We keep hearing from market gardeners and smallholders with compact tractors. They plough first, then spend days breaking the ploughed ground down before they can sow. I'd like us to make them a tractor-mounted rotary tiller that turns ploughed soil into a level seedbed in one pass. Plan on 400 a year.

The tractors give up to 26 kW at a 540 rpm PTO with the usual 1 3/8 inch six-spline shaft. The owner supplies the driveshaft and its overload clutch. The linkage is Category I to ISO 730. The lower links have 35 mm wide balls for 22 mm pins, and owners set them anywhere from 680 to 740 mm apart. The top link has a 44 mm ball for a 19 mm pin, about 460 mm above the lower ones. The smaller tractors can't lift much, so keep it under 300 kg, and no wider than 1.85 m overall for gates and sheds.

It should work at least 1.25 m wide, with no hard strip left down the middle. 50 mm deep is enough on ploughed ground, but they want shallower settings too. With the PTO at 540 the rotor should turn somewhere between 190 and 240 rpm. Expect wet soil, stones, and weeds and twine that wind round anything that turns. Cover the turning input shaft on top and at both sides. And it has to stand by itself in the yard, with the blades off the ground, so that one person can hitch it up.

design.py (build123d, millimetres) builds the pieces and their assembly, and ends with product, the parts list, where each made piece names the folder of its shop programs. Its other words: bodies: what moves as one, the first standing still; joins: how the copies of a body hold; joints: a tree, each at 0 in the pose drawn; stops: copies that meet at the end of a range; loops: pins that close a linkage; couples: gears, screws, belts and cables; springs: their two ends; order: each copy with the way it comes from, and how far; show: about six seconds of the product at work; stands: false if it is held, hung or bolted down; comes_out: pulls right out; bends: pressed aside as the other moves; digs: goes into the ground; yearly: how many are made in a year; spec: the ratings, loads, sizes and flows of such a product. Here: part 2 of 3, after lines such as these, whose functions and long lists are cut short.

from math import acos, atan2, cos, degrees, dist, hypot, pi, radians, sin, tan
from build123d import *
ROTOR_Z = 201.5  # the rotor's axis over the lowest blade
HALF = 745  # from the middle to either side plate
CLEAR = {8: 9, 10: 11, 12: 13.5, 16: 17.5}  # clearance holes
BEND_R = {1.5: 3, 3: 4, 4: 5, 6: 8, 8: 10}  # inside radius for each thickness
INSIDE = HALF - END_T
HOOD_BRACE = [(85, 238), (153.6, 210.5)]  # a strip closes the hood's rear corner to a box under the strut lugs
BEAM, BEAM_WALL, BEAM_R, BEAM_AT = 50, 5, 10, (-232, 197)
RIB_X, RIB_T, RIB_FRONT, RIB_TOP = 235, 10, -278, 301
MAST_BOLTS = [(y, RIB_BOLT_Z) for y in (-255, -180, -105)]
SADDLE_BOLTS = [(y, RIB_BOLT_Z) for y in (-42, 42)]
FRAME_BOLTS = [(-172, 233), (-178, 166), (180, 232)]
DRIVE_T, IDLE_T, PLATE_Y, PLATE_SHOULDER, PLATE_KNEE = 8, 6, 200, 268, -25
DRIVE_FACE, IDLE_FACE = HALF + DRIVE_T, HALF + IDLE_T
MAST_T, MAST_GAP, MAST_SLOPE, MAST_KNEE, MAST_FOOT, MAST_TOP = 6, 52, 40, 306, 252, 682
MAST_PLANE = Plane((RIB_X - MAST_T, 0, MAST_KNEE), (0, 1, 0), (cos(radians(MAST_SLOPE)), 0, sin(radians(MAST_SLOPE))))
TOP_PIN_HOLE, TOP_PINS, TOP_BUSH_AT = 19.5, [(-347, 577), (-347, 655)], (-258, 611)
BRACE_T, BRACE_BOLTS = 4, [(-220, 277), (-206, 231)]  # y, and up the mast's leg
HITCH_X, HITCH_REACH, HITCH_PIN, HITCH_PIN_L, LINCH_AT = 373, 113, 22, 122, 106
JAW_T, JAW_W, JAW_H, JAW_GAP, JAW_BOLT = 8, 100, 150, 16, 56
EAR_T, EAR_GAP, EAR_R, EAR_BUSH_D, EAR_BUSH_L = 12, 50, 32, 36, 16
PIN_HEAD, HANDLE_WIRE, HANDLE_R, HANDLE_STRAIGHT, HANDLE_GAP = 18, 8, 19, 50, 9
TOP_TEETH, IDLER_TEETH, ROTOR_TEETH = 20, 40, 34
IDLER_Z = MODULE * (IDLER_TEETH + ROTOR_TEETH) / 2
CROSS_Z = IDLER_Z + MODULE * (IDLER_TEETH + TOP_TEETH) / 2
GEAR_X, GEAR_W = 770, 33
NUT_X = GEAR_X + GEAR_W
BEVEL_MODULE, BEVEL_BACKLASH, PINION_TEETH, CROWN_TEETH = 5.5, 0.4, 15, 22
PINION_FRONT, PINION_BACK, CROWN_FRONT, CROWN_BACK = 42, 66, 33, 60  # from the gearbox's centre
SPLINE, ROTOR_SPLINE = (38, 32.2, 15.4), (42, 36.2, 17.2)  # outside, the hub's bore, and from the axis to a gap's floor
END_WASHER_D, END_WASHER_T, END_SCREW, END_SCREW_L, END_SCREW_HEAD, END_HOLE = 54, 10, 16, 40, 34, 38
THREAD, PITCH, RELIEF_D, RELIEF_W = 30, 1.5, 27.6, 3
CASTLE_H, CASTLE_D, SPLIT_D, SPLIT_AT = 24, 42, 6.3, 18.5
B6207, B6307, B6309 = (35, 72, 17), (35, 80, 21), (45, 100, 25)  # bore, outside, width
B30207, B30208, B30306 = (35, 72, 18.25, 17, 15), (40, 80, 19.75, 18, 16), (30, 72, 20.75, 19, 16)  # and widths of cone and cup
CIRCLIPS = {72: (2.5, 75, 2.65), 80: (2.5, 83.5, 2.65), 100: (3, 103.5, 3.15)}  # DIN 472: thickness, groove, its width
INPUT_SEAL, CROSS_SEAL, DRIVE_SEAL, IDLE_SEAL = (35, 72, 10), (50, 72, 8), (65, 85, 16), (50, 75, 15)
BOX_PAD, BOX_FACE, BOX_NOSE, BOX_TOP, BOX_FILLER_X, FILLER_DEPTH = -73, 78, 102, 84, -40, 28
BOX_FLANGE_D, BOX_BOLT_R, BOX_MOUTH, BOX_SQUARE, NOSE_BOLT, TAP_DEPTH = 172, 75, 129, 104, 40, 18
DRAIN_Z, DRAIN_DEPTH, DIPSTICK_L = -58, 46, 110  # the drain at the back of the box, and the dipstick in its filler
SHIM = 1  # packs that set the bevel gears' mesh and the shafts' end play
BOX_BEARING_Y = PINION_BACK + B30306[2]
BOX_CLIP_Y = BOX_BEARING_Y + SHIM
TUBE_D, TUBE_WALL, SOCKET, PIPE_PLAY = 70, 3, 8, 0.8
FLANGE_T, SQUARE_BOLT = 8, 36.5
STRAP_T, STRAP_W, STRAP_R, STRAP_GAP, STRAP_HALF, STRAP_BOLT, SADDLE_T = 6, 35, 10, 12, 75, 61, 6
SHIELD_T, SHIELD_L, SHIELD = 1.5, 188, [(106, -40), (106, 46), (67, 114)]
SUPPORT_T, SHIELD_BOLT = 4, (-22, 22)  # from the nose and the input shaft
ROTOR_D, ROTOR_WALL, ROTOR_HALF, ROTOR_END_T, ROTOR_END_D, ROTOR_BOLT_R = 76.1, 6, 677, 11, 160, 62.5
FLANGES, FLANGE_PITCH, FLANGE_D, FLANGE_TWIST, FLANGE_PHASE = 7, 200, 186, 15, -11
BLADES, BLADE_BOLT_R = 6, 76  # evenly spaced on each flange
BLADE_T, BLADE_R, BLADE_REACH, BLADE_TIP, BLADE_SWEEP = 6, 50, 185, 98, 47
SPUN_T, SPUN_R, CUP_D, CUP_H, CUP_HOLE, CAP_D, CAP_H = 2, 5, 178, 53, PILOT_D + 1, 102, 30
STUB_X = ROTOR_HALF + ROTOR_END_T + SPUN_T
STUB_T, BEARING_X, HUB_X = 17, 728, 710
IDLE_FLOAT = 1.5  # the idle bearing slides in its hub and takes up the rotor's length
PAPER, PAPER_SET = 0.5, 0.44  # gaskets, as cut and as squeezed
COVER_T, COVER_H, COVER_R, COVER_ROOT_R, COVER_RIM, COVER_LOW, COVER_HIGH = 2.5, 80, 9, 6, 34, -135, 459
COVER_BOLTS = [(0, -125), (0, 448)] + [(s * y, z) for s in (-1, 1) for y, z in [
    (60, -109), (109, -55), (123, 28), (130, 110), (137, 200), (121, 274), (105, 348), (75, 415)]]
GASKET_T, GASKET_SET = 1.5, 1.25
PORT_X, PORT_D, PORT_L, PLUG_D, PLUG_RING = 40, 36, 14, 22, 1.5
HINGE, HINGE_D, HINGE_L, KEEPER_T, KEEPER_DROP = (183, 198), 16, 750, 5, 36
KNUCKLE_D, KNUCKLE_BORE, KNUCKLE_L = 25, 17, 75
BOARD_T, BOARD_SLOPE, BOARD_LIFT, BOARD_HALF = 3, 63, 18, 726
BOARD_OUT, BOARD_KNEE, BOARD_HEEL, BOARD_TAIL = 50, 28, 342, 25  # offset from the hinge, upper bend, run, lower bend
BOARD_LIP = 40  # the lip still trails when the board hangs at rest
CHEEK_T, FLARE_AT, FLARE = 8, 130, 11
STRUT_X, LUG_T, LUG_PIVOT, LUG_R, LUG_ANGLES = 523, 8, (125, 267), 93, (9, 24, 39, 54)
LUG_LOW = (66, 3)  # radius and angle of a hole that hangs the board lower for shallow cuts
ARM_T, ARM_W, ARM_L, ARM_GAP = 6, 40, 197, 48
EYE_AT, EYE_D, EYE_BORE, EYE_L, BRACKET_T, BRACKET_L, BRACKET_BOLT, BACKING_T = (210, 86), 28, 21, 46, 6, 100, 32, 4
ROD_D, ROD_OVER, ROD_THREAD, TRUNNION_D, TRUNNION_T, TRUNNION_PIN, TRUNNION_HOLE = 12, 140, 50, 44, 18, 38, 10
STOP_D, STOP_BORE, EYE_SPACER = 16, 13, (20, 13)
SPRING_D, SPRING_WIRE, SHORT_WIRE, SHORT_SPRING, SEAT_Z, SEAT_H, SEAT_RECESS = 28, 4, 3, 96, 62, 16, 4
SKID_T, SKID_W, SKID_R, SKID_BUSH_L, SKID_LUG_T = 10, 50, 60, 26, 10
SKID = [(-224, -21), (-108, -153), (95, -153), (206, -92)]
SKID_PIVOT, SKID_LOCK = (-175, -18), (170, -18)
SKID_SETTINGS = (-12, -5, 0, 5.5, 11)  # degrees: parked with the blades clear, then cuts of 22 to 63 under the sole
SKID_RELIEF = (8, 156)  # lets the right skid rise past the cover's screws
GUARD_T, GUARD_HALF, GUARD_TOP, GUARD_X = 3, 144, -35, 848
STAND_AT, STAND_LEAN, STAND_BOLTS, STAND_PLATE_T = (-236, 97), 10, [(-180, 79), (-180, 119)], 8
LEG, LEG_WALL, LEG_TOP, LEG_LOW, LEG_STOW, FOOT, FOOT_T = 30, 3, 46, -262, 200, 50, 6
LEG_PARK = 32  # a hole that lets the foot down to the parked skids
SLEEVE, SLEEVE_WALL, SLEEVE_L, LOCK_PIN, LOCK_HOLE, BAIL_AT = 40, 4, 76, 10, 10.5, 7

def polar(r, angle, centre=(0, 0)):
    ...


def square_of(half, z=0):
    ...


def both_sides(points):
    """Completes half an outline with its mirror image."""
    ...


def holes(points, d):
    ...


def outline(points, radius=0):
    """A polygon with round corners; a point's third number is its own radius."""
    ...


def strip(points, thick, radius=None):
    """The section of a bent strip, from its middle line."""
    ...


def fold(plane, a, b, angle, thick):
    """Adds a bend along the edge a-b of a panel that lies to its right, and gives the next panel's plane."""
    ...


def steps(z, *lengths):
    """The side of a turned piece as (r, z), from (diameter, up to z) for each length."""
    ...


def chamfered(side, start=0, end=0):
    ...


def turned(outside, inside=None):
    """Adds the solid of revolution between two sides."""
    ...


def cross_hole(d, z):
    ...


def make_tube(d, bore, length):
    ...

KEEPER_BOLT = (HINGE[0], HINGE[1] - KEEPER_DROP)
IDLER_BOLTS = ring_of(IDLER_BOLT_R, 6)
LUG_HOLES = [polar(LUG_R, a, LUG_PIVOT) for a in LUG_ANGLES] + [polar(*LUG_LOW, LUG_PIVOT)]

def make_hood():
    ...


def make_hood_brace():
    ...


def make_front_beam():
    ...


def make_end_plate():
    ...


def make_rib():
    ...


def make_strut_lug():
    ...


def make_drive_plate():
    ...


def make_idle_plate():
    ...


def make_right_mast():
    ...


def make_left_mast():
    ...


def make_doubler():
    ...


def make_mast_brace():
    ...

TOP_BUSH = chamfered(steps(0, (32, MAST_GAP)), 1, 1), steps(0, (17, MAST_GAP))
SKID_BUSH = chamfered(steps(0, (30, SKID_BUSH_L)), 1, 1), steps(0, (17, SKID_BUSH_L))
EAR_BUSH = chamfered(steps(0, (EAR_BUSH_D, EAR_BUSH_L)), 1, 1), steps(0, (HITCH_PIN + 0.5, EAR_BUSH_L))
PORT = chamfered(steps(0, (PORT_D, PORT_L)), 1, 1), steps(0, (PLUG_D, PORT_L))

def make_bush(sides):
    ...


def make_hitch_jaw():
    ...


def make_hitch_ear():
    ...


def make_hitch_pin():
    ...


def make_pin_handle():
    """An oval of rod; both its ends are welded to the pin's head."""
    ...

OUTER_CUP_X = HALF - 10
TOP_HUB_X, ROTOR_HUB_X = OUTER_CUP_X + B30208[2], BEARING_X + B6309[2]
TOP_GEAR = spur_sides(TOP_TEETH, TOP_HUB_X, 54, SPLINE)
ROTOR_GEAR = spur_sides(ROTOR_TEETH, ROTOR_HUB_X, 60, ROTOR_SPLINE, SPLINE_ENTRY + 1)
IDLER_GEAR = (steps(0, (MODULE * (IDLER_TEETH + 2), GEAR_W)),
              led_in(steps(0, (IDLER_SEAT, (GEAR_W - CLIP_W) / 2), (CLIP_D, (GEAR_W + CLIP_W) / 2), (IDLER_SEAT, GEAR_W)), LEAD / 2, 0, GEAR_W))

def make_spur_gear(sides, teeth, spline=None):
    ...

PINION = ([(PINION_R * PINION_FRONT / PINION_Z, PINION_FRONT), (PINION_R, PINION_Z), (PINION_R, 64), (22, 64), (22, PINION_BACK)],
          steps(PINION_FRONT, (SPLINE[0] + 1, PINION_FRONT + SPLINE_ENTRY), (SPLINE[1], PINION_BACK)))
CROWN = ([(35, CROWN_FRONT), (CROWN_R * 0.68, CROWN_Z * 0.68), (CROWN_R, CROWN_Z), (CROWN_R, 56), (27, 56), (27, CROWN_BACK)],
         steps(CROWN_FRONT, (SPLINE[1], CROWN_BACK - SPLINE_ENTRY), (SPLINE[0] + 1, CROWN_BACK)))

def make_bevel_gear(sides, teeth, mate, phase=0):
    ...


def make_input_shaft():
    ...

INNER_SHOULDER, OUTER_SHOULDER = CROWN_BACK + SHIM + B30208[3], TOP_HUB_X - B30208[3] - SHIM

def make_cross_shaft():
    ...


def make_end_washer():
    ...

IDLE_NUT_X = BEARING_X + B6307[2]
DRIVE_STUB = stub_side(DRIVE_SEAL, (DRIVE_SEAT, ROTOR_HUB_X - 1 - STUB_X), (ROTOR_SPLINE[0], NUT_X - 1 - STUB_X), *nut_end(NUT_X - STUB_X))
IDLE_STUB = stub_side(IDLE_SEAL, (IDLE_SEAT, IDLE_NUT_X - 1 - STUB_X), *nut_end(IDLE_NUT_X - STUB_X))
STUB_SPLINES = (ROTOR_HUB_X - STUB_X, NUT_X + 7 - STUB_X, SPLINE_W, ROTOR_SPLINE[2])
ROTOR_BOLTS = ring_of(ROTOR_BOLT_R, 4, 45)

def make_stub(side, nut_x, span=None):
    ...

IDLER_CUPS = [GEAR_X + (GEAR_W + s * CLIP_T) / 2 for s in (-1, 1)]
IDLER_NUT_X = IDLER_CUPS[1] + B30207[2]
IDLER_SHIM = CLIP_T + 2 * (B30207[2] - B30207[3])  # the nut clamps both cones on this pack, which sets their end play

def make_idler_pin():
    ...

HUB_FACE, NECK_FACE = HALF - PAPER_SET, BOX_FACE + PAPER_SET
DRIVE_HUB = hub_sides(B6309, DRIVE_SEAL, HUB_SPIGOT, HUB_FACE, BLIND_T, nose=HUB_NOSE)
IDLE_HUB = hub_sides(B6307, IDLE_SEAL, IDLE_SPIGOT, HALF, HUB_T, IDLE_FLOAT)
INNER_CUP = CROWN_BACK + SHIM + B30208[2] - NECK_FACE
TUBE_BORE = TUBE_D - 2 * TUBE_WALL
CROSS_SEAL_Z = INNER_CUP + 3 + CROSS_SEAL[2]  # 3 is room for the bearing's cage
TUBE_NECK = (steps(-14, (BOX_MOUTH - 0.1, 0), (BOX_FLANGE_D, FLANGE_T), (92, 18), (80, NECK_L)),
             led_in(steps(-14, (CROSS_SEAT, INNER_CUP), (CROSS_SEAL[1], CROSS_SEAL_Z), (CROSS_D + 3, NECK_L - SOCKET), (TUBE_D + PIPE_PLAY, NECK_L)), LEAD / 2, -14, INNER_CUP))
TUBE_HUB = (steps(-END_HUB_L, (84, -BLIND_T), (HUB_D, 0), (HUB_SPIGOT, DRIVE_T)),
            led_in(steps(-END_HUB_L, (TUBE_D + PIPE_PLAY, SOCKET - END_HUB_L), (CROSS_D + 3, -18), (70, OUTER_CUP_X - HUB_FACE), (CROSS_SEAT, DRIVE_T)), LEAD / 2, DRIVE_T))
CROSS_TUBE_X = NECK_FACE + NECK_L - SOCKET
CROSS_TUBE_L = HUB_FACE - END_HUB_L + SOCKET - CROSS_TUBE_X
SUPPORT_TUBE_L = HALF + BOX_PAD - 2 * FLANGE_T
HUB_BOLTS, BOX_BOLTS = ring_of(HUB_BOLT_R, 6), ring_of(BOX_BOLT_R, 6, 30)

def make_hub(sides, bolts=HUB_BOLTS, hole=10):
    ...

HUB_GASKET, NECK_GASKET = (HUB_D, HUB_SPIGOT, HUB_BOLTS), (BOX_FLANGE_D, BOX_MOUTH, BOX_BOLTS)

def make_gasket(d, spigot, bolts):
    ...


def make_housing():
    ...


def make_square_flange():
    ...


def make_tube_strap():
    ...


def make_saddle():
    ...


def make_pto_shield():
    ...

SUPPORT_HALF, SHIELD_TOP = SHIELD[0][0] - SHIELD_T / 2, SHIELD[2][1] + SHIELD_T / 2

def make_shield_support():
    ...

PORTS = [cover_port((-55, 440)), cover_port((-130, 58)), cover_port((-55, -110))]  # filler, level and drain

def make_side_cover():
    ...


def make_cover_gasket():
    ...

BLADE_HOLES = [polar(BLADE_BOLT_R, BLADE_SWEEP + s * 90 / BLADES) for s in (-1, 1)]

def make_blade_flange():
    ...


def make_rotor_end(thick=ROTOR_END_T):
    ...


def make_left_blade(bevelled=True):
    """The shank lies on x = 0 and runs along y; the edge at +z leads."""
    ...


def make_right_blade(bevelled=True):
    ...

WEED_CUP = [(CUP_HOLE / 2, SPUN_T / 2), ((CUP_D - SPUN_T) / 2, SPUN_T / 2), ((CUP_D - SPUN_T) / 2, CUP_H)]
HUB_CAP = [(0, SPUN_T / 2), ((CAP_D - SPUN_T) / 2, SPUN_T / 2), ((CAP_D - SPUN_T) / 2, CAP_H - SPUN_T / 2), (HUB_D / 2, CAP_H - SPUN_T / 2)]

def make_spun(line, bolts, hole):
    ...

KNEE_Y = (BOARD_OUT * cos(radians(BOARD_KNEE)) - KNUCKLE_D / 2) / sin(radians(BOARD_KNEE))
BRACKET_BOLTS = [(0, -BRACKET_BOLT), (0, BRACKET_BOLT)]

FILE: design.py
def make_rear_board():
    r, main = BEND_R[BOARD_T], Plane.XY.offset(BOARD_OUT)
    half = lambda y: BOARD_HALF + max(0, y - FLARE_AT - 2) * tan(radians(FLARE))
    top, low = KNEE_Y + r * tan(radians(BOARD_KNEE / 2)), BOARD_HEEL
    apron = BOARD_OUT * sin(radians(BOARD_KNEE)) + KNEE_Y * cos(radians(BOARD_KNEE)) - r * tan(radians(BOARD_KNEE / 2)) + 2
    tail, run = 66, cos(radians(BOARD_TAIL))
    with BuildPart() as p:
        with BuildSketch(main):
            add(outline(both_sides([(BOARD_HALF, top), (BOARD_HALF, FLARE_AT + 2), (half(low), low)])))
            holes([(s * STRUT_X, EYE_AT[0] + y) for s in (-1, 1) for _, y in BRACKET_BOLTS], CLEAR[10])
        extrude(amount=BOARD_T)
        with BuildSketch(fold(main, (BOARD_HALF, top), (-BOARD_HALF, top), -BOARD_KNEE, BOARD_T)):
            Rectangle(2 * BOARD_HALF, apron, align=(Align.CENTER, Align.MIN))
            with Locations((-STRUT_X, apron), (STRUT_X, apron)):  # room for the frame's knuckles, and for their lugs at full lift
                RectangleRounded(KNUCKLE_L + 2, 60, 4, mode=Mode.SUBTRACT)
                RectangleRounded(LUG_T + 10, 140, 4, mode=Mode.SUBTRACT)
        extrude(amount=BOARD_T)
        trail, end = fold(main, (-half(low), low), (half(low), low), BOARD_TAIL, BOARD_T), half(low + tail * run)
        with BuildSketch(trail):
            add(outline(both_sides([(half(low), 0), (end, tail)])))
        extrude(amount=BOARD_T)
        with BuildSketch(fold(trail, (-end, tail), (end, tail), -BOARD_LIP, BOARD_T)):
            Rectangle(2 * end, 20, align=(Align.CENTER, Align.MIN))
        extrude(amount=BOARD_T)
    return p.part


def make_right_cheek():
    high, low = BOARD_OUT + 7, 14
    with BuildPart() as p:
        with BuildSketch(Plane.YZ):
            add(outline([(FLARE_AT, low), (FLARE_AT, high), (KNEE_Y - 2, high, 30), (-26, 8, 16), (-10, -26, 16), (KNEE_Y + 6, low, 30)]))
            holes([(0, 0)], KNUCKLE_BORE)
        extrude(amount=CHEEK_T)
        with BuildSketch(fold(Plane.YZ, (FLARE_AT, high), (FLARE_AT, low), FLARE, CHEEK_T)):
            h = (high - low) / 2
            add(outline([(h, 0), (h, 220, 30), (h - 43, 280, 15), (-h - 39, 280, 15), (-h, 210, 30), (-h, 0)]))
        extrude(amount=CHEEK_T)
    return p.part


def make_left_cheek():
    return mirror(make_right_cheek(), Plane.YZ)


def make_keeper():
    with BuildPart() as p:
        with BuildSketch(Plane.YZ):
            with Locations((0, -KEEPER_DROP / 2)):
                SlotCenterToCenter(KEEPER_DROP, 30, rotation=90)
            holes([(0, 0)], HINGE_D + 0.3)
            holes([(0, -KEEPER_DROP)], CLEAR[8])
        extrude(amount=KEEPER_T / 2, both=True)
    return p.part


def make_strut_arm():
    near, far = (LUG_T + ARM_T) / 2, (ARM_GAP + ARM_T) / 2
    with BuildPart() as p:
        with BuildSketch():
            add(strip([(near, -ARM_W / 2), (near, 120), (far, 156), (far, ARM_L + ARM_W / 2)], ARM_T))
        extrude(amount=ARM_W / 2, both=True)
        ends = p.edges().filter_by(Axis.X).group_by(Axis.Y)
        fillet(ends[0] + ends[-1], 10)
        with BuildSketch(Plane.YZ):
            with Locations((0, 0), (LUG_LOW[0], 0), (LUG_R, 0)):
                Circle(CLEAR[12] / 2)
            with Locations((ARM_L, 0)):
                Circle(ROD_D / 2 + 0.25)
        extrude(amount=ARM_GAP, mode=Mode.SUBTRACT)
    return p.part


def make_strut_bracket():
    x, half = ARM_GAP / 2 - BEND_R[BRACKET_T], BRACKET_L / 2
    eye = EYE_AT[1] - BOARD_OUT - BOARD_T - BRACKET_T - BEND_R[BRACKET_T]
    with BuildPart() as p:
        with BuildSketch():
            Rectangle(2 * x, BRACKET_L)
            holes(BRACKET_BOLTS, CLEAR[10])
        extrude(amount=BRACKET_T)
        for s in (-1, 1):
            with BuildSketch(fold(Plane.XY, (s * x, s * half), (s * x, -s * half), 90, BRACKET_T)):
                add(outline(both_sides([(half, 0), (half, 16), (10, eye + 20, 15)])))
                holes([(0, eye)], 12.5)
            extrude(amount=BRACKET_T)
    return p.part


def make_backing_strip():
    with BuildPart() as p:
        with BuildSketch():
            RectangleRounded(50, BRACKET_L, 8)
            holes(BRACKET_BOLTS, CLEAR[10])
        extrude(amount=BACKING_T)
    return p.part


def strut_eye(lift):
    return polar(hypot(*EYE_AT), degrees(atan2(EYE_AT[1], EYE_AT[0])) - BOARD_SLOPE + lift, HINGE)


EYE, TRUNNION_AT = strut_eye(0), polar(ARM_L, LUG_ANGLES[0], LUG_PIVOT)
STRUT_L, STRUT_LEAN = dist(EYE, TRUNNION_AT), degrees(atan2(EYE[0] - TRUNNION_AT[0], TRUNNION_AT[1] - EYE[1]))
STROKE = STRUT_L - dist(strut_eye(BOARD_LIFT), TRUNNION_AT)
ROD_L = round(STRUT_L + ROD_OVER - EYE_D / 2)
LONG_SPRING = STRUT_L - TRUNNION_T / 2 - SEAT_Z
STOP_L = LONG_SPRING - STROKE  # a sleeve inside the long spring ends the lift
TOP_SEAT_Z = STRUT_L + TRUNNION_T / 2 + SHORT_SPRING
SPRING_CUP = ([(20, -SEAT_RECESS), (20, -1), (11, SEAT_H - SEAT_RECESS)], steps(-SEAT_RECESS, (SPRING_D + 1, 0), (ROD_D + 0.3, SEAT_H - SEAT_RECESS)))
TRUNNION = chamfered(steps(-TRUNNION_T / 2, (TRUNNION_D, TRUNNION_T / 2)), 1, 1), steps(-TRUNNION_T / 2, (ROD_D + 0.5, TRUNNION_T / 2))


def make_trunnion():
    with BuildPart() as p:
        turned(*TRUNNION)
        with Locations(Plane.YZ.offset(TRUNNION_D / 2), Plane.ZY.offset(TRUNNION_D / 2)):
            Hole(ROD_D / 2 + 0.05, TRUNNION_HOLE)
    return p.part


# ---------------------------------------------------------------- skids and stand

def on_skid(y):
    """The point of the runner's middle line at y."""
    (y0, z0), (y1, z1) = SKID[:2] if y < 0 else SKID[2:]
    return y, z0 + (z1 - z0) * (y - y0) / (y1 - y0)


def make_left_skid():
    with BuildPart() as p:
        with BuildSketch(Plane.YZ):
            add(strip(SKID, SKID_T, SKID_R))
        extrude(amount=SKID_W / 2, both=True)
        ends = p.edges().filter_by(lambda e: abs(e.length - SKID_T) < 0.01).group_by(Axis.Y)
        fillet(ends[0] + ends[-1], 8)
    return p.part


def make_right_skid():
    with BuildPart() as p:
        add(make_left_skid())
        with BuildSketch():
            with Locations((-SKID_W / 2, 0)):
                RectangleRounded(2 * SKID_RELIEF[0], SKID_RELIEF[1], 6)
        extrude(amount=-ROTOR_Z, mode=Mode.SUBTRACT)
    return p.part


def make_skid_lug():
    with BuildPart() as p:
        with BuildSketch(Plane.YZ):
            add(outline([on_skid(-214), on_skid(-138), (-138, -60, 20), (-158, 6, 18), (-196, 6, 18)]))
            add(strip(SKID, SKID_T, SKID_R), mode=Mode.SUBTRACT)
            holes([SKID_PIVOT], CLEAR[16])
        extrude(amount=SKID_LUG_T / 2, both=True)
    return p.part


def make_depth_bar():
    with BuildPart() as p:
        with BuildSketch(Plane.YZ):
            add(outline([on_skid(138), on_skid(190), (190, 30, 30), (182, 74, 15), (143, 74, 15), (148, -25, 10), (138, -33)]))
            add(strip(SKID, SKID_T, SKID_R), mode=Mode.SUBTRACT)
            holes([polar(dist(SKID_PIVOT, SKID_LOCK), -a, SKID_PIVOT) for a in SKID_SETTINGS], CLEAR[16])
        extrude(amount=SKID_LUG_T / 2, both=True)
    return p.part


def make_cover_guard():
    """Its side lies on x = 0; the two walls reach in to the skid's lug and depth bar."""
    y, low = GUARD_HALF - GUARD_T - BEND_R[GUARD_T], -100
    side = Plane.YZ.offset(-GUARD_T)
    with BuildPart() as p:
        with BuildSketch(side):
            add(outline(both_sides([(45, -162, 120), (y, low - 8), (y, GUARD_TOP)])))
        extrude(amount=GUARD_T)
        for a, b in [((y, GUARD_TOP), (y, low)), ((-y, low), (-y, GUARD_TOP))]:
            with BuildSketch(fold(side, a, b, -90, GUARD_T)):
                Rectangle(GUARD_TOP - low, GUARD_X - DRIVE_FACE - SKID_BUSH_L - SKID_LUG_T - GUARD_HALF + y, align=(Align.CENTER, Align.MIN))
            extrude(amount=GUARD_T)
    return p.part


def make_square_tube(size, wall, low, high, pins):
    with BuildPart() as p:
        with BuildSketch(Plane.XY.offset(low)):
            RectangleRounded(size, size, 2 * wall)
            RectangleRounded(size - 2 * wall, size - 2 * wall, wall, mode=Mode.SUBTRACT)
        extrude(amount=high - low)
        for z in pins:
            cross_hole(LOCK_HOLE, z)
    return p.part


def make_stand_leg():
    return make_square_tube(LEG, LEG_WALL, LEG_LOW, LEG_TOP, (LEG_PARK, 0, -LEG_STOW))


def make_stand_sleeve():
    return make_square_tube(SLEEVE, SLEEVE_WALL, -SLEEVE_L / 2, SLEEVE_L / 2, (0,))


def make_stand_foot():
    with BuildPart() as p:
        with BuildSketch():
            RectangleRounded(FOOT + 8, FOOT, 3)
        extrude(amount=-FOOT_T)
    return p.part


def make_stand_plate():
    with BuildPart() as p:
        with BuildSketch(Plane.YZ):
            add(outline([(-260, 65), (-162, 62), (-162, 136), (-247, 136)], 6))
            holes(STAND_BOLTS, CLEAR[12])
            holes([STAND_AT], LOCK_PIN + 1)
        extrude(amount=STAND_PLATE_T)
    return p.part


# ---------------------------------------------------------------- bought parts

HEXAGON = {8: (13, 5.3, 6.8, 9.2), 10: (16, 6.4, 8.4, 11.4), 12: (18, 7.5, 10.8, 14.4), 16: (24, 10, 14.8, 19.6)}  # flats, head, nut, locknut
COARSE = {8: 1.25, 10: 1.5, 12: 1.75, 16: 2}
SPRING_WASHER = {12: (21.1, 12.2, 2.5), 16: (27.4, 16.2, 3.5)}  # DIN 127 B


def hexagon(flats, height, z=0):
    c = 0.062 * flats
    with BuildPart() as p:
        with BuildSketch(Plane.XY.offset(z)):
            RegularPolygon(flats / 2, 6, major_radius=False)
        extrude(amount=height)
        crown = outline([(0, z), (flats / 2, z), (0.58 * flats, z + c), (0.58 * flats, z + height - c), (flats / 2, z + height), (0, z + height)])
        revolve(Plane.XZ * crown, Axis.Z, mode=Mode.INTERSECT)
    return p.part


def make_bolt(d, length):
    with BuildPart() as p:
        add(hexagon(*HEXAGON[d][:2]))
        turned(chamfered(steps(-length, (d, 0)), 0.6))
    return p.part


def make_locknut(d):
    flats, _, body, height = HEXAGON[d]
    with BuildPart() as p:
        add(hexagon(flats, body))
        turned([(0.47 * flats, body), (0.4 * flats, height)])
        Hole(d / 2)
    return p.part


def make_castle_nut():
    with BuildPart() as p:
        add(hexagon(46, 15))
        turned(steps(15, (CASTLE_D, CASTLE_H)))
        Hole(THREAD / 2)
        with Locations((0, 0, CASTLE_H)), PolarLocations(0, 3, 0, 180):
            Box(50, 7, 18, mode=Mode.SUBTRACT)
    return p.part


def make_end_screw():
    """Its head is countersunk, and its top lies on z = 0."""
    r, head = END_SCREW / 2, END_SCREW_HEAD / 2
    with BuildPart() as p:
        turned(chamfered([(r, -END_SCREW_L), (r, r - head - 1), (head, -1), (head, 0)], 0.6))
        with BuildSketch():
            RegularPolygon(5, 6, major_radius=False)
        extrude(amount=-5, mode=Mode.SUBTRACT)
    return p.part


def make_split_pin():
    """Along x, with its eye at one side of the nut's crown and its legs opened at the other."""
    x = CASTLE_D / 2
    with BuildPart() as p:
        Cylinder(2.9, CASTLE_D + 6, rotation=(0, 90, 0))
        with Locations((x + 6, 0)):
            Torus(4.3, 1.5)
        with Locations(Pos(-x - 3, 3.5) * Rot(90, 0, 0), Pos(-x - 3, -3.5) * Rot(90, 0, 0)):
            Cylinder(2, 7)
    return p.part

def make_ball_rings(bore, d, width):
    wall = 0.16 * (d - bore)
    return make_tube(bore + 2 * wall, bore, width), make_tube(d, bore + 2 * wall + 0.1, width)


def make_taper_rings(bore, d, width, cone_w, cup_w):
    """Cone with its rollers, and cup; the cup's back lies on z = 0."""
    race = lambda z: d / 2 - 0.19 * (d - bore) + z * tan(radians(14))
    with BuildPart() as cone:
        turned([(race(width - cone_w) - 0.04, width - cone_w), (race(cup_w) - 0.04, cup_w), (bore / 2 + 7, width - 1), (bore / 2 + 7, width)],
               steps(width - cone_w, (bore, width)))
    with BuildPart() as cup:
        turned(steps(0, (d, cup_w)), [(race(0), 0), (race(cup_w), cup_w)])
    return cone.part, cup.part


def make_seal(d, outside, width, dirt_lips=0):
    """The oil lip's open side faces +z; the dirt lips stand behind it."""
    r, floor = d / 2, 2.5 * (1 + dirt_lips)
    lips = [q for k in range(dirt_lips) for q in ((r, 2.5 * k + 0.5), (r + 1.5, 2.5 * k + 2.5))]
    with BuildPart() as p:
        turned(steps(0, (outside, width)), [(r + 1.5, 0), *lips, (r + 1.5, floor), (r, width - 2.5), (r + 1.5, width), (r + 3, width),
                                            (r + 3, floor), (outside / 2 - 2.5, floor), (outside / 2 - 2.5, width)])
    return p.part


def make_circlip(bore):
    thick, groove, _ = CIRCLIPS[bore]
    with BuildPart() as p:
        with BuildSketch():
            Circle(groove / 2)
            Circle(groove / 2 - 0.08 * bore, mode=Mode.SUBTRACT)
            with Locations((0, -groove / 2)):
                Rectangle(10, 30, mode=Mode.SUBTRACT)
        extrude(amount=thick)
    return p.part


def make_plug(socket):
    with BuildPart() as p:
        turned(chamfered(steps(-14, (PLUG_D, 0), (27, 4)), 1, 0.5))
        if socket:
            with BuildSketch(Plane.XY.offset(4)):
                RegularPolygon(5, 6, major_radius=False)
            extrude(amount=-7.5, mode=Mode.SUBTRACT)
        else:
            add(hexagon(19, 8, 4))
    return p.part

def make_dipstick():
    """The oil stands between its two grooves, just under the shafts' axes."""
    with BuildPart() as p:
        turned(steps(-DIPSTICK_L, (6, 5 - DIPSTICK_L), (5, 6 - DIPSTICK_L), (6, 20 - DIPSTICK_L), (5, 21 - DIPSTICK_L), (6, -14), (PLUG_D, 0), (27, 3), (20, 12), (24, 20)))
        add(hexagon(24, 8, 3))
    return p.part


def make_linch_pin():
    with BuildPart() as p:
        turned(chamfered(steps(-42, (10, 0), (14, 10)), 2.5, 2))
        cross_hole(3.7, 5)
    return p.part


def make_linch_ring():
    with BuildPart() as p:
        with BuildLine(Plane.XZ) as path:
            Line((0.5, 0), (8.7, 0))
            ThreePointArc((8.7, 0), (0, -37.6), (-8.7, 0))
            Line((-8.7, 0), (-0.5, 0))
            fillet([v for v in path.vertices() if abs(v.X) > 1], 5)
        with BuildSketch(Plane.YZ.offset(0.5)):
            Circle(1.7)
        sweep(path=path.wire())
    return p.part


def make_lock_pin():
    with BuildPart() as p:
        turned(chamfered(steps(-12, (13, 0), (LOCK_PIN, 75)), 1, 1))
        with Locations((0, 0, -BAIL_AT)):
            Cylinder(1.35, 20, rotation=(90, 0, 0), mode=Mode.SUBTRACT)
    return p.part


def make_lock_bail():
    """A hairpin of spring wire that turns in the pin's head and hooks behind its tip."""
    with BuildPart() as p:
        with BuildLine() as path:
            FilletPolyline((0, 0, -BAIL_AT), (0, 8, -BAIL_AT), (-16, 8, -BAIL_AT), radius=1.4)
            FilletPolyline((-16, 8, -BAIL_AT), (-40, 8, -BAIL_AT), (-40, 8, 62), (-1.7, 8, 62), radius=20)
            TangentArc((-1.7, 8, 62), (6.3, 0, 62), tangent=(1, 0, 0))
        with BuildSketch(Plane((0, 0, -BAIL_AT), z_dir=(0, 1, 0))):
            Circle(1.2)
        sweep(path=path.wire())
        mirror(about=Plane.XZ)
    return p.part


# ---------------------------------------------------------------- places

def at(x=0, y=0, z=0):
    return Pos(x, y, z + ROTOR_Z)


def on_x(x, y=0, z=0, way=1):
    """A place whose own z points along +x (way 1) or -x (way -1)."""
    return at(x, y, z) * Rot(0, 0, 90 - 90 * way) * Plane.YZ.location


def on_y(x, y, z, way=1):
    return at(x, y, z) * Rot(-90 * way, 0, 0)


SIDES, FLIP = (-1, 1), Rot(180, 0, 0)
FACE = {-1: IDLE_FACE, 1: DRIVE_FACE}
HOOD_BRACE_SLOPE = degrees(atan2(HOOD_BRACE[1][1] - HOOD_BRACE[0][1], HOOD_BRACE[1][0] - HOOD_BRACE[0][0]))
BOARD = at(0, *HINGE) * Rot(-BOARD_SLOPE, 0, 0)
STRUTS = [at(s * STRUT_X, *EYE) * Rot(STRUT_LEAN, 0, 0) for s in SIDES]
BRACKETS = [BOARD * Pos(s * STRUT_X, EYE_AT[0], BOARD_OUT) for s in SIDES]
STAND_X = DRIVE_FACE + STAND_PLATE_T + SLEEVE / 2
STAND = at(STAND_X, *STAND_AT) * Rot(-STAND_LEAN, 0, 0)
LOCK = on_x(DRIVE_FACE, *STAND_AT) * Rot(0, 0, -STAND_LEAN)
COVER = on_x(DRIVE_FACE + GASKET_SET)
FILLER, LEVEL, COVER_DRAIN = [COVER * port.location * Pos(0, 0, proud) for port, proud in zip(PORTS, (3, 4, 9))]
BOX_FILLER, BOX_DRAIN = at(BOX_FILLER_X, 0, CROSS_Z + BOX_TOP), on_y(0, BOX_NOSE, CROSS_Z + DRAIN_Z)
PLUGS = {"Filler plug-1": FILLER, "Level plug-1": LEVEL, "Drain plug-1": COVER_DRAIN, "Drain plug-2": BOX_DRAIN, "Dipstick-1": BOX_FILLER}
HITCH_AT = (BEAM_AT[0] - HITCH_REACH, BEAM_AT[1])
EAR_X = [s * HITCH_X + e * (EAR_GAP + EAR_T) / 2 for s in SIDES for e in SIDES]
PINS = [on_x(s * (HITCH_X + (EAR_GAP + EAR_T + EAR_BUSH_L) / 2), *HITCH_AT, -s) * Rot(0, 0, -18 * s) for s in SIDES]
LINCH = [pin * Pos(-s * HITCH_PIN / 2, 0, LINCH_AT) * Rot(0, -90 * s, 0) * Rot(0, 0, -90 * s) for s, pin in zip(SIDES, PINS)]
BRACE = [at() * turn * MAST_PLANE.location * Pos(s * y, up) for s, turn in zip(SIDES, (Rot(0, 0, 180), Rot())) for y, up in BRACE_BOLTS]
STRAP_X = RIB_X + RIB_T + SADDLE_T + STRAP_W / 2
STRAP_BOLTS = [(s * STRAP_X, e * STRAP_BOLT) for s in SIDES for e in SIDES]
ROTOR_FLANGES = [(k * FLANGE_PITCH, FLANGE_PHASE + k * FLANGE_TWIST) for k in range(-(FLANGES // 2), FLANGES // 2 + 1)]
# A left blade lies on the right face of its flange and bends across it; a right blade the other way.
BLADE_PLACES = {s: [at(x + s * FLANGE_T / 2) * Rot(turn + 180 - BLADE_SWEEP + 360 / BLADES * k, 0, 0)
                    for x, turn in ROTOR_FLANGES for k in range(s < 0, BLADES, 2)] for s in SIDES}
BLADE_BOLTS = [place * Pos(s * BLADE_T, *hole) * Rot(0, 90 * s, 0) for s in SIDES for place in BLADE_PLACES[s] for hole in BLADE_HOLES]
QUARTER = Rot(0, 0, 90)
END_WASHERS = [on_x(CROWN_FRONT, 0, CROSS_Z, -1), on_x(NUT_X, 0, CROSS_Z)]
NUTS = [on_x(IDLER_NUT_X, 0, IDLER_Z), on_x(NUT_X) * QUARTER, on_x(-IDLE_NUT_X, way=-1)]
SKID_X = {s: s * (FACE[s] + SKID_BUSH_L + SKID_LUG_T / 2) for s in SIDES}
SQUEEZE = (PAPER - PAPER_SET) / 2
CROSS_BEARINGS = [on_x(NECK_FACE + INNER_CUP, 0, CROSS_Z, -1), on_x(OUTER_CUP_X, 0, CROSS_Z)]
IDLER_BEARINGS = [on_x(x, 0, IDLER_Z, s) for x, s in zip(IDLER_CUPS, SIDES)]

# Bolts with a locknut: name, size, length, and each bolt's place with its grip
BOLTED = {
    "Frame": (12, 40, [(on_x(s * FACE[s], *q, s), FACE[s] - INSIDE) for s in SIDES for q in FRAME_BOLTS]),
    "Mast": (12, 35, [(on_x(s * (RIB_X + RIB_T), *q, s), RIB_T + MAST_T) for s in SIDES for q in MAST_BOLTS]),
    "Saddle": (12, 35, [(on_x(s * (RIB_X + RIB_T + SADDLE_T), *q, s), RIB_T + SADDLE_T) for s in SIDES for q in SADDLE_BOLTS]),
    "Strap": (12, 45, [(at(*q, CROSS_Z + STRAP_GAP / 2 + STRAP_T), STRAP_GAP + 2 * STRAP_T) for q in STRAP_BOLTS]),
    "Flange": (10, 30, [(on_x(FLANGE_T - HALF, *q), FLANGE_T + IDLE_T) for q in square_of(SQUARE_BOLT, CROSS_Z)]),
    "Top": (16, 90, [(on_x(MAST_GAP / 2 + MAST_T, *TOP_BUSH_AT), MAST_GAP + 2 * MAST_T)]),
    "Brace": (8, 25, [(place * Pos(0, 0, MAST_T), MAST_T + BRACE_T) for place in BRACE]),
    "Hitch": (16, 60, [(on_y(s * HITCH_X, BEAM_AT[0] - JAW_GAP / 2 - JAW_T, BEAM_AT[1] + e * JAW_BOLT, -1), JAW_GAP + 2 * JAW_T) for s in SIDES for e in SIDES]),
    "Blade": (12, 35, [(place, BLADE_T + FLANGE_T) for place in BLADE_BOLTS]),
    "Arm": (12, 40, [(on_x(s * STRUT_X + LUG_T / 2 + ARM_T, *q), LUG_T + 2 * ARM_T) for s in SIDES for q in (LUG_PIVOT, LUG_HOLES[0])]),
    "Bracket": (10, 30, [(place * Pos(*q, BOARD_T + BRACKET_T), BRACKET_T + BOARD_T + BACKING_T) for place in BRACKETS for q in BRACKET_BOLTS]),
    "Eye": (12, 80, [(on_x(s * STRUT_X + ARM_GAP / 2 + BRACKET_T, *EYE), ARM_GAP + 2 * BRACKET_T) for s in SIDES]),
    "Skid": (16, 70, [(on_x(s * (FACE[s] + SKID_BUSH_L + SKID_LUG_T), *q, s), FACE[s] - HALF + SKID_BUSH_L + SKID_LUG_T) for s in SIDES for q in (SKID_PIVOT, SKID_LOCK)]),
    "Stand": (12, 35, [(on_x(DRIVE_FACE + STAND_PLATE_T, *q), STAND_PLATE_T + DRIVE_T) for q in STAND_BOLTS]),
    "Shield top": (8, 20, [(at(0, SHIELD_BOLT[0] - BOX_NOSE, CROSS_Z + SHIELD_TOP), SHIELD_T + SUPPORT_T)]),
}
WASHERED = {"Frame": range(1, 7), "Mast": range(1, 7), "Saddle": range(1, 5), "Skid": (1, 3)}  # the nuts with a spring washer
# Screws in tapped holes: name, size, length, places. A patch of thread adhesive locks each.
SCREWED = {
    "Neck": (10, 20, [on_x(NECK_FACE + FLANGE_T, y, CROSS_Z + z) for y, z in BOX_BOLTS]),
    "Pad": (10, 20, [on_x(BOX_PAD - FLANGE_T, *q, -1) for q in square_of(SQUARE_BOLT, CROSS_Z)]),
    "Drive hub": (10, 20, [on_x(DRIVE_FACE, *q) for q in HUB_BOLTS]),
    "Tube hub": (10, 20, [on_x(DRIVE_FACE, y, CROSS_Z + z) for y, z in HUB_BOLTS]),
    "Idler": (10, 30, [on_x(INSIDE, y, IDLER_Z + z, -1) for y, z in IDLER_BOLTS]),
    "Idle hub": (10, 20, [on_x(-IDLE_FACE - SPUN_T, *q, -1) for q in HUB_BOLTS]),
    "Rotor": (16, 30, [on_x(s * ROTOR_HALF, *q, -s) for s in SIDES for q in ROTOR_BOLTS]),
    "Cover": (8, 12, [COVER * Pos(*q, COVER_T) for q in COVER_BOLTS]),
    "Keeper": (8, 20, [on_x(s * (FACE[s] + KEEPER_T), *KEEPER_BOLT, s) for s in SIDES]),
    "Support": (8, 16, [on_y(x, -BOX_NOSE - SUPPORT_T, z, -1) for x, z in square_of(NOSE_BOLT, CROSS_Z)]),
    "Shield": (8, 40, [on_x(s * (SUPPORT_HALF + SHIELD_T), SHIELD_BOLT[0] - BOX_NOSE, CROSS_Z + SHIELD_BOLT[1], s) for s in SIDES]),
}


def copies(piece, places):
    return [place * piece for place in places]


def bolts(name):
    d, length, places = BOLTED[name]
    return copies(make_bolt(d, length), [place for place, _ in places])


def washers(name):
    d, _, places = BOLTED[name]
    return copies(make_tube(*SPRING_WASHER[d]), [place * Pos(0, 0, -grip) * FLIP for k, (place, grip) in enumerate(places, 1) if k in WASHERED[name]])


def nuts(name):
    d, _, places = BOLTED[name]
    washer = {k: SPRING_WASHER[d][2] for k in WASHERED.get(name, ())}
    return copies(make_locknut(d), [place * Pos(0, 0, -grip - washer.get(k, 0)) * FLIP for k, (place, grip) in enumerate(places, 1)])


def screws(name):
    d, length, places = SCREWED[name]
    return copies(make_bolt(d, length), places)


if __name__ == "__main__":
    ring_6207, ring_6307, ring_6309 = make_ball_rings(*B6207), make_ball_rings(*B6307), make_ball_rings(*B6309)
    ring_30207, ring_30208, ring_30306 = make_taper_rings(*B30207), make_taper_rings(*B30208), make_taper_rings(*B30306)
    knuckle = make_tube(KNUCKLE_D, KNUCKLE_BORE, KNUCKLE_L)
    assembly = Compound(children=[
        at() * make_hood(),  # Hood
        at(0, *HOOD_BRACE[0]) * Rot(HOOD_BRACE_SLOPE, 0, 0) * make_hood_brace(),  # Hood brace
        at(0, *BEAM_AT) * Rot(45, 0, 0) * make_front_beam(),  # Front beam
        *copies(make_end_plate(), [at(-HALF), at(INSIDE)]),  # End plate
        *copies(make_rib(), [at(s * (RIB_X + RIB_T / 2)) for s in SIDES]),  # Rib
        *copies(make_strut_lug(), [at(s * STRUT_X) for s in SIDES]),  # Strut lug
        *copies(knuckle, [on_x(s * STRUT_X - KNUCKLE_L / 2, *HINGE) for s in SIDES]),  # Knuckle
        at(HALF) * make_drive_plate(),  # Drive plate
        at(-IDLE_FACE) * make_idle_plate(),  # Idle plate
        at() * make_right_mast(),  # Right mast
        at() * make_left_mast(),  # Left mast
        *copies(make_doubler(), [at(s * (MAST_GAP + 3 * MAST_T) / 2, TOP_PINS[0][0], (TOP_PINS[0][1] + TOP_PINS[1][1]) / 2) for s in SIDES]),  # Doubler
        at() * make_mast_brace(),  # Mast brace
        on_x(-MAST_GAP / 2, *TOP_BUSH_AT) * make_bush(TOP_BUSH),  # Top bush
        *copies(make_hitch_jaw(), [at(s * HITCH_X, *BEAM_AT) * Rot(0, 0, turn) for turn in (0, 180) for s in SIDES]),  # Hitch jaw
        *copies(make_hitch_ear(), [at(x, *BEAM_AT) for x in EAR_X]),  # Hitch ear
        *copies(make_bush(EAR_BUSH), [on_x(x - EAR_BUSH_L / 2, *HITCH_AT) for x in EAR_X]),  # Ear bush
        *copies(make_hitch_pin(), PINS),  # Hitch pin
        *copies(make_pin_handle(), [pin * Pos(0, 0, -PIN_HEAD - HANDLE_WIRE / 2) * Rot(-90, 0, 0) for pin in PINS]),  # Pin handle
        *copies(make_linch_pin(), LINCH),  # Linchpin
        *copies(make_linch_ring(), [place * Pos(0, 0, 5) * Rot(11, 0, 0) for place in LINCH]),  # Linchpin ring
        at(0, 0, CROSS_Z) * make_housing(),  # Gearbox housing
        on_y(0, 0, CROSS_Z) * make_input_shaft(),  # Input shaft
        on_y(0, 0, CROSS_Z) * make_bevel_gear(PINION, PINION_TEETH, CROWN_TEETH, 0.5),  # Bevel pinion
        on_y(0, -BOX_BEARING_Y, CROSS_Z) * ring_6207[0],  # Front bearing inner
        on_y(0, -BOX_BEARING_Y, CROSS_Z) * ring_6207[1],  # Front bearing outer
        on_y(0, BOX_BEARING_Y, CROSS_Z, -1) * ring_30306[0],  # Rear bearing cone
        on_y(0, BOX_BEARING_Y, CROSS_Z, -1) * ring_30306[1],  # Rear bearing cup
        *copies(make_tube(71.8, 56, SHIM), [on_y(0, s * BOX_BEARING_Y, CROSS_Z, s) for s in SIDES]),  # Input shim
        *copies(make_tube(50, 40.1, SHIM), [on_x(x, 0, CROSS_Z) for x in (CROWN_BACK, OUTER_SHOULDER)]),  # Gear shim
        on_x(BOX_FACE - SQUEEZE, 0, CROSS_Z) * make_gasket(*NECK_GASKET),  # Neck gasket
        *copies(make_circlip(72), [on_y(0, s * BOX_CLIP_Y, CROSS_Z, s) for s in SIDES] + [IDLER_BEARINGS[0] * FLIP]),  # Circlip 72
        on_y(0, -BOX_NOSE, CROSS_Z) * make_seal(*INPUT_SEAL),  # Input seal
        on_y(0, BOX_NOSE, CROSS_Z, -1) * make_tube(B30306[1], 0, 10),  # Sealing cap

        on_x(NECK_FACE, 0, CROSS_Z) * make_hub(TUBE_NECK, BOX_BOLTS, CLEAR[10]),  # Tube neck
        on_x(CROSS_TUBE_X, 0, CROSS_Z) * make_tube(TUBE_D, TUBE_BORE, CROSS_TUBE_L),  # Cross tube
        on_x(HUB_FACE, 0, CROSS_Z) * make_hub(TUBE_HUB),  # Tube hub
        on_x(0, 0, CROSS_Z) * make_cross_shaft(),  # Cross shaft

        on_x(0, 0, CROSS_Z) * make_bevel_gear(CROWN, CROWN_TEETH, PINION_TEETH),  # Bevel gear
        *copies(make_end_washer(), END_WASHERS),  # End washer
        *copies(make_end_screw(), [place * Pos(0, 0, END_WASHER_T) for place in END_WASHERS]),  # End screw
        *copies(ring_30208[0], CROSS_BEARINGS),  # Cross bearing cone
        *copies(ring_30208[1], CROSS_BEARINGS),  # Cross bearing cup
        on_x(NECK_FACE + CROSS_SEAL_Z, 0, CROSS_Z, -1) * make_seal(*CROSS_SEAL),  # Cross seal
        on_x(FLANGE_T - HALF, 0, CROSS_Z) * make_tube(TUBE_D, TUBE_BORE, SUPPORT_TUBE_L),  # Support tube
        *copies(make_square_flange(), [at(x, 0, CROSS_Z) for x in (-HALF, BOX_PAD - FLANGE_T)]),  # Square flange
        *copies(make_tube_strap(), [at(s * STRAP_X, 0, CROSS_Z) * turn for turn in (FLIP, Rot()) for s in SIDES]),  # Tube strap
        *copies(make_saddle(), [at(s * (RIB_X + RIB_T + SADDLE_T / 2), 0, CROSS_Z) for s in SIDES]),  # Saddle
        at(0, -BOX_NOSE, CROSS_Z) * make_shield_support(),  # Shield support
        at(0, -BOX_NOSE, CROSS_Z) * make_pto_shield(),  # PTO shield
        on_x(GEAR_X, 0, CROSS_Z) * make_spur_gear(TOP_GEAR, TOP_TEETH, SPLINE),  # Top gear
        on_x(GEAR_X, 0, IDLER_Z) * Rot(0, 0, 180 / IDLER_TEETH) * make_spur_gear(IDLER_GEAR, IDLER_TEETH),  # Idler gear
        on_x(GEAR_X) * QUARTER * make_spur_gear(ROTOR_GEAR, ROTOR_TEETH, ROTOR_SPLINE),  # Rotor gear
        on_x(DRIVE_FACE, 0, IDLER_Z) * make_idler_pin(),  # Idler pin
        on_x(GEAR_X + (GEAR_W - IDLER_SHIM) / 2, 0, IDLER_Z) * make_tube(45, 35.1, IDLER_SHIM),  # Idler shim
        *copies(ring_30207[0], IDLER_BEARINGS),  # Idler bearing cone
        *copies(ring_30207[1], IDLER_BEARINGS),  # Idler bearing cup
        *copies(make_castle_nut(), NUTS),  # Castle nut
        *copies(make_split_pin(), [place * Pos(0, 0, SPLIT_AT) for place in NUTS]),  # Split pin
        COVER * make_side_cover(),  # Side cover
        on_x(DRIVE_FACE - (GASKET_T - GASKET_SET) / 2) * make_cover_gasket(),  # Cover gasket
        *copies(make_bush(PORT), [place * Pos(0, 0, -PORT_L) for place in (FILLER, LEVEL, COVER_DRAIN)]),  # Port
        *copies(make_tube(27, PLUG_D + 0.2, PLUG_RING), PLUGS.values()),  # Plug ring
        FILLER * Pos(0, 0, PLUG_RING) * make_plug(True),  # Filler plug
        *copies(make_plug(True), [place * Pos(0, 0, PLUG_RING) for place in (COVER_DRAIN, BOX_DRAIN)]),  # Drain plug
        BOX_FILLER * Pos(0, 0, PLUG_RING) * make_dipstick(),  # Dipstick
        LEVEL * Pos(0, 0, PLUG_RING) * make_plug(False),  # Level plug
        on_x(HUB_FACE) * make_hub(DRIVE_HUB),  # Drive hub
        on_x(-HALF, way=-1) * make_hub(IDLE_HUB),  # Idle hub
        *copies(make_gasket(*HUB_GASKET), [on_x(HUB_FACE - SQUEEZE, 0, z) for z in (0, CROSS_Z)]),  # Hub gasket
        on_x(-IDLE_FACE - CAP_H) * make_spun(HUB_CAP, HUB_BOLTS, CLEAR[10]),  # Hub cap
        on_x(STUB_X) * QUARTER * make_stub(DRIVE_STUB, NUT_X, STUB_SPLINES),  # Drive stub
        on_x(-STUB_X, way=-1) * make_stub(IDLE_STUB, IDLE_NUT_X),  # Idle stub
        on_x(BEARING_X) * ring_6309[0],  # Drive bearing inner
        on_x(BEARING_X) * ring_6309[1],  # Drive bearing outer
        on_x(-BEARING_X, way=-1) * ring_6307[0],  # Idle bearing inner
        on_x(-BEARING_X, way=-1) * ring_6307[1],  # Idle bearing outer
        on_x(ROTOR_HUB_X) * make_circlip(100),  # Circlip 100
        on_x(-IDLE_NUT_X - IDLE_FLOAT, way=-1) * make_circlip(80),  # Circlip 80
        on_x(HUB_X) * make_seal(*DRIVE_SEAL, 3),  # Drive seal
        on_x(-HUB_X, way=-1) * make_seal(*IDLE_SEAL, 3),  # Idle seal
        *copies(make_spun(WEED_CUP, ROTOR_BOLTS, CLEAR[16]), [on_x(s * (STUB_X - SPUN_T), way=s) for s in SIDES]),  # Weed cup
        on_x(-ROTOR_HALF) * make_tube(ROTOR_D, ROTOR_D - 2 * ROTOR_WALL, 2 * ROTOR_HALF),  # Rotor tube
        *copies(make_rotor_end(), [on_x(s * ROTOR_HALF, way=s) for s in SIDES]),  # Rotor end
        *copies(make_blade_flange(), [at(x) * Rot(turn, 0, 0) for x, turn in ROTOR_FLANGES]),  # Blade flange
        *copies(make_left_blade(), BLADE_PLACES[1]),  # Left blade
        *copies(make_right_blade(), BLADE_PLACES[-1]),  # Right blade
        BOARD * make_rear_board(),  # Rear board
        BOARD * Pos(BOARD_HALF, 0, 0) * make_right_cheek(),  # Right cheek
        BOARD * Pos(-BOARD_HALF, 0, 0) * make_left_cheek(),  # Left cheek
        *copies(knuckle, [on_x(s * x - KNUCKLE_L / 2, *HINGE) for s in SIDES for x in (60, STRUT_X - KNUCKLE_L - 1, STRUT_X + KNUCKLE_L + 1)]),  # Knuckle
        *copies(make_tube(HINGE_D, 0, HINGE_L), [on_x(s * (FACE[s] + KEEPER_T), *HINGE, -s) for s in SIDES]),  # Hinge rod
        *copies(make_keeper(), [at(s * (FACE[s] + KEEPER_T / 2), *HINGE) for s in SIDES]),  # Keeper
        *copies(make_strut_arm(), [at(s * STRUT_X, *LUG_PIVOT) * Rot(LUG_ANGLES[0], turn, 0) for s in SIDES for turn in (180, 0)]),  # Strut arm
        *copies(make_strut_bracket(), [place * Pos(0, 0, BOARD_T) for place in BRACKETS]),  # Strut bracket
        *copies(make_backing_strip(), [place * Pos(0, 0, -BACKING_T) for place in BRACKETS]),  # Backing strip
        *copies(make_tube(EYE_D, EYE_BORE, EYE_L), [on_x(s * STRUT_X - EYE_L / 2, *EYE) for s in SIDES]),  # Strut eye
        *copies(make_tube(*EYE_SPACER, ARM_GAP), [on_x(s * STRUT_X - ARM_GAP / 2, *EYE) for s in SIDES]),  # Eye spacer
        *copies(make_tube(ROD_D, 0, ROD_L), [place * Pos(0, 0, EYE_D / 2) for place in STRUTS]),  # Strut rod
        *copies(make_bush(SPRING_CUP), [place * seat for seat in (Pos(0, 0, SEAT_Z) * FLIP, Pos(0, 0, TOP_SEAT_Z)) for place in STRUTS]),  # Spring cup
        *copies(make_tube(STOP_D, STOP_BORE, STOP_L), [place * Pos(0, 0, SEAT_Z) for place in STRUTS]),  # Stop sleeve
        *copies(make_tube(SPRING_D, SPRING_D - 2 * SPRING_WIRE, LONG_SPRING), [place * Pos(0, 0, SEAT_Z) for place in STRUTS]),  # Long spring
        *copies(make_tube(SPRING_D, SPRING_D - 2 * SHORT_WIRE, SHORT_SPRING), [place * Pos(0, 0, TOP_SEAT_Z - SHORT_SPRING) for place in STRUTS]),  # Short spring
        *copies(make_trunnion(), [place * Pos(0, 0, STRUT_L) for place in STRUTS]),  # Trunnion
        *copies(make_tube(ROD_D, 0, TRUNNION_PIN), [on_x(s * STRUT_X + e * (TRUNNION_D / 2 - TRUNNION_HOLE), *TRUNNION_AT, e) for s in SIDES for e in SIDES]),  # Trunnion pin
        *copies(make_locknut(12), [place * Pos(0, 0, TOP_SEAT_Z + SEAT_H - SEAT_RECESS) for place in STRUTS]),  # Strut nut
        at(SKID_X[-1]) * make_left_skid(),  # Left skid
        at(SKID_X[1]) * make_right_skid(),  # Right skid
        *copies(make_skid_lug(), [at(SKID_X[s]) for s in SIDES]),  # Skid lug
        *copies(make_depth_bar(), [at(SKID_X[s]) for s in SIDES]),  # Depth bar
        *copies(make_bush(SKID_BUSH), [on_x(s * FACE[s], *q, s) for s in SIDES for q in (SKID_PIVOT, SKID_LOCK)]),  # Skid bush
        at(GUARD_X) * make_cover_guard(),  # Cover guard
        at(DRIVE_FACE) * make_stand_plate(),  # Stand plate
        STAND * make_stand_sleeve(),  # Stand sleeve
        STAND * make_stand_leg(),  # Stand leg
        STAND * Pos(0, 0, LEG_LOW) * make_stand_foot(),  # Stand foot
        LOCK * make_lock_pin(),  # Lock pin
        LOCK * make_lock_bail(),  # Lock pin bail
        *bolts("Frame"),  # Frame bolt
        *washers("Frame"),  # Frame washer
        *nuts("Frame"),  # Frame nut
        *bolts("Mast"),  # Mast bolt
        *washers("Mast"),  # Mast washer
        *nuts("Mast"),  # Mast nut
        *bolts("Saddle"),  # Saddle bolt
        *washers("Saddle"),  # Saddle washer
        *nuts("Saddle"),  # Saddle nut
        *bolts("Strap"),  # Strap bolt
        *nuts("Strap"),  # Strap nut
        *bolts("Flange"),  # Flange bolt
        *nuts("Flange"),  # Flange nut
        *bolts("Top"),  # Top bolt
        *nuts("Top"),  # Top nut
        *bolts("Brace"),  # Brace bolt
        *nuts("Brace"),  # Brace nut
        *bolts("Hitch"),  # Hitch bolt
        *nuts("Hitch"),  # Hitch nut
        *bolts("Blade"),  # Blade bolt
        *nuts("Blade"),  # Blade nut
        *bolts("Arm"),  # Arm bolt
        *nuts("Arm"),  # Arm nut
        *bolts("Bracket"),  # Bracket bolt
        *nuts("Bracket"),  # Bracket nut
        *bolts("Eye"),  # Eye bolt
        *nuts("Eye"),  # Eye nut
        *bolts("Skid"),  # Skid bolt
        *washers("Skid"),  # Skid washer
        *nuts("Skid"),  # Skid nut
        *bolts("Stand"),  # Stand bolt
        *nuts("Stand"),  # Stand nut
        *bolts("Shield top"),  # Shield top bolt
        *nuts("Shield top"),  # Shield top nut
        *screws("Neck"),  # Neck screw
        *screws("Pad"),  # Pad screw
        *screws("Drive hub"),  # Drive hub screw
        *screws("Tube hub"),  # Tube hub screw
        *screws("Idler"),  # Idler screw
        *screws("Idle hub"),  # Idle hub screw
        *screws("Rotor"),  # Rotor screw
        *screws("Cover"),  # Cover screw
        *screws("Keeper"),  # Keeper screw
        *screws("Support"),  # Support screw
        *screws("Shield"),  # Shield screw
    ])


# ---------------------------------------------------------------- product

MILD, S355, ALLOY, CASE, IRON, DC01 = ("mild steel S235", "structural steel S355", "alloy steel 42CrMo4",
                                       "case-hardening steel 16MnCr5", "ductile iron", "steel DC01")
PAINT, ZINC, BRIGHT = "light grey paint", "zinc steel", "ground steel"
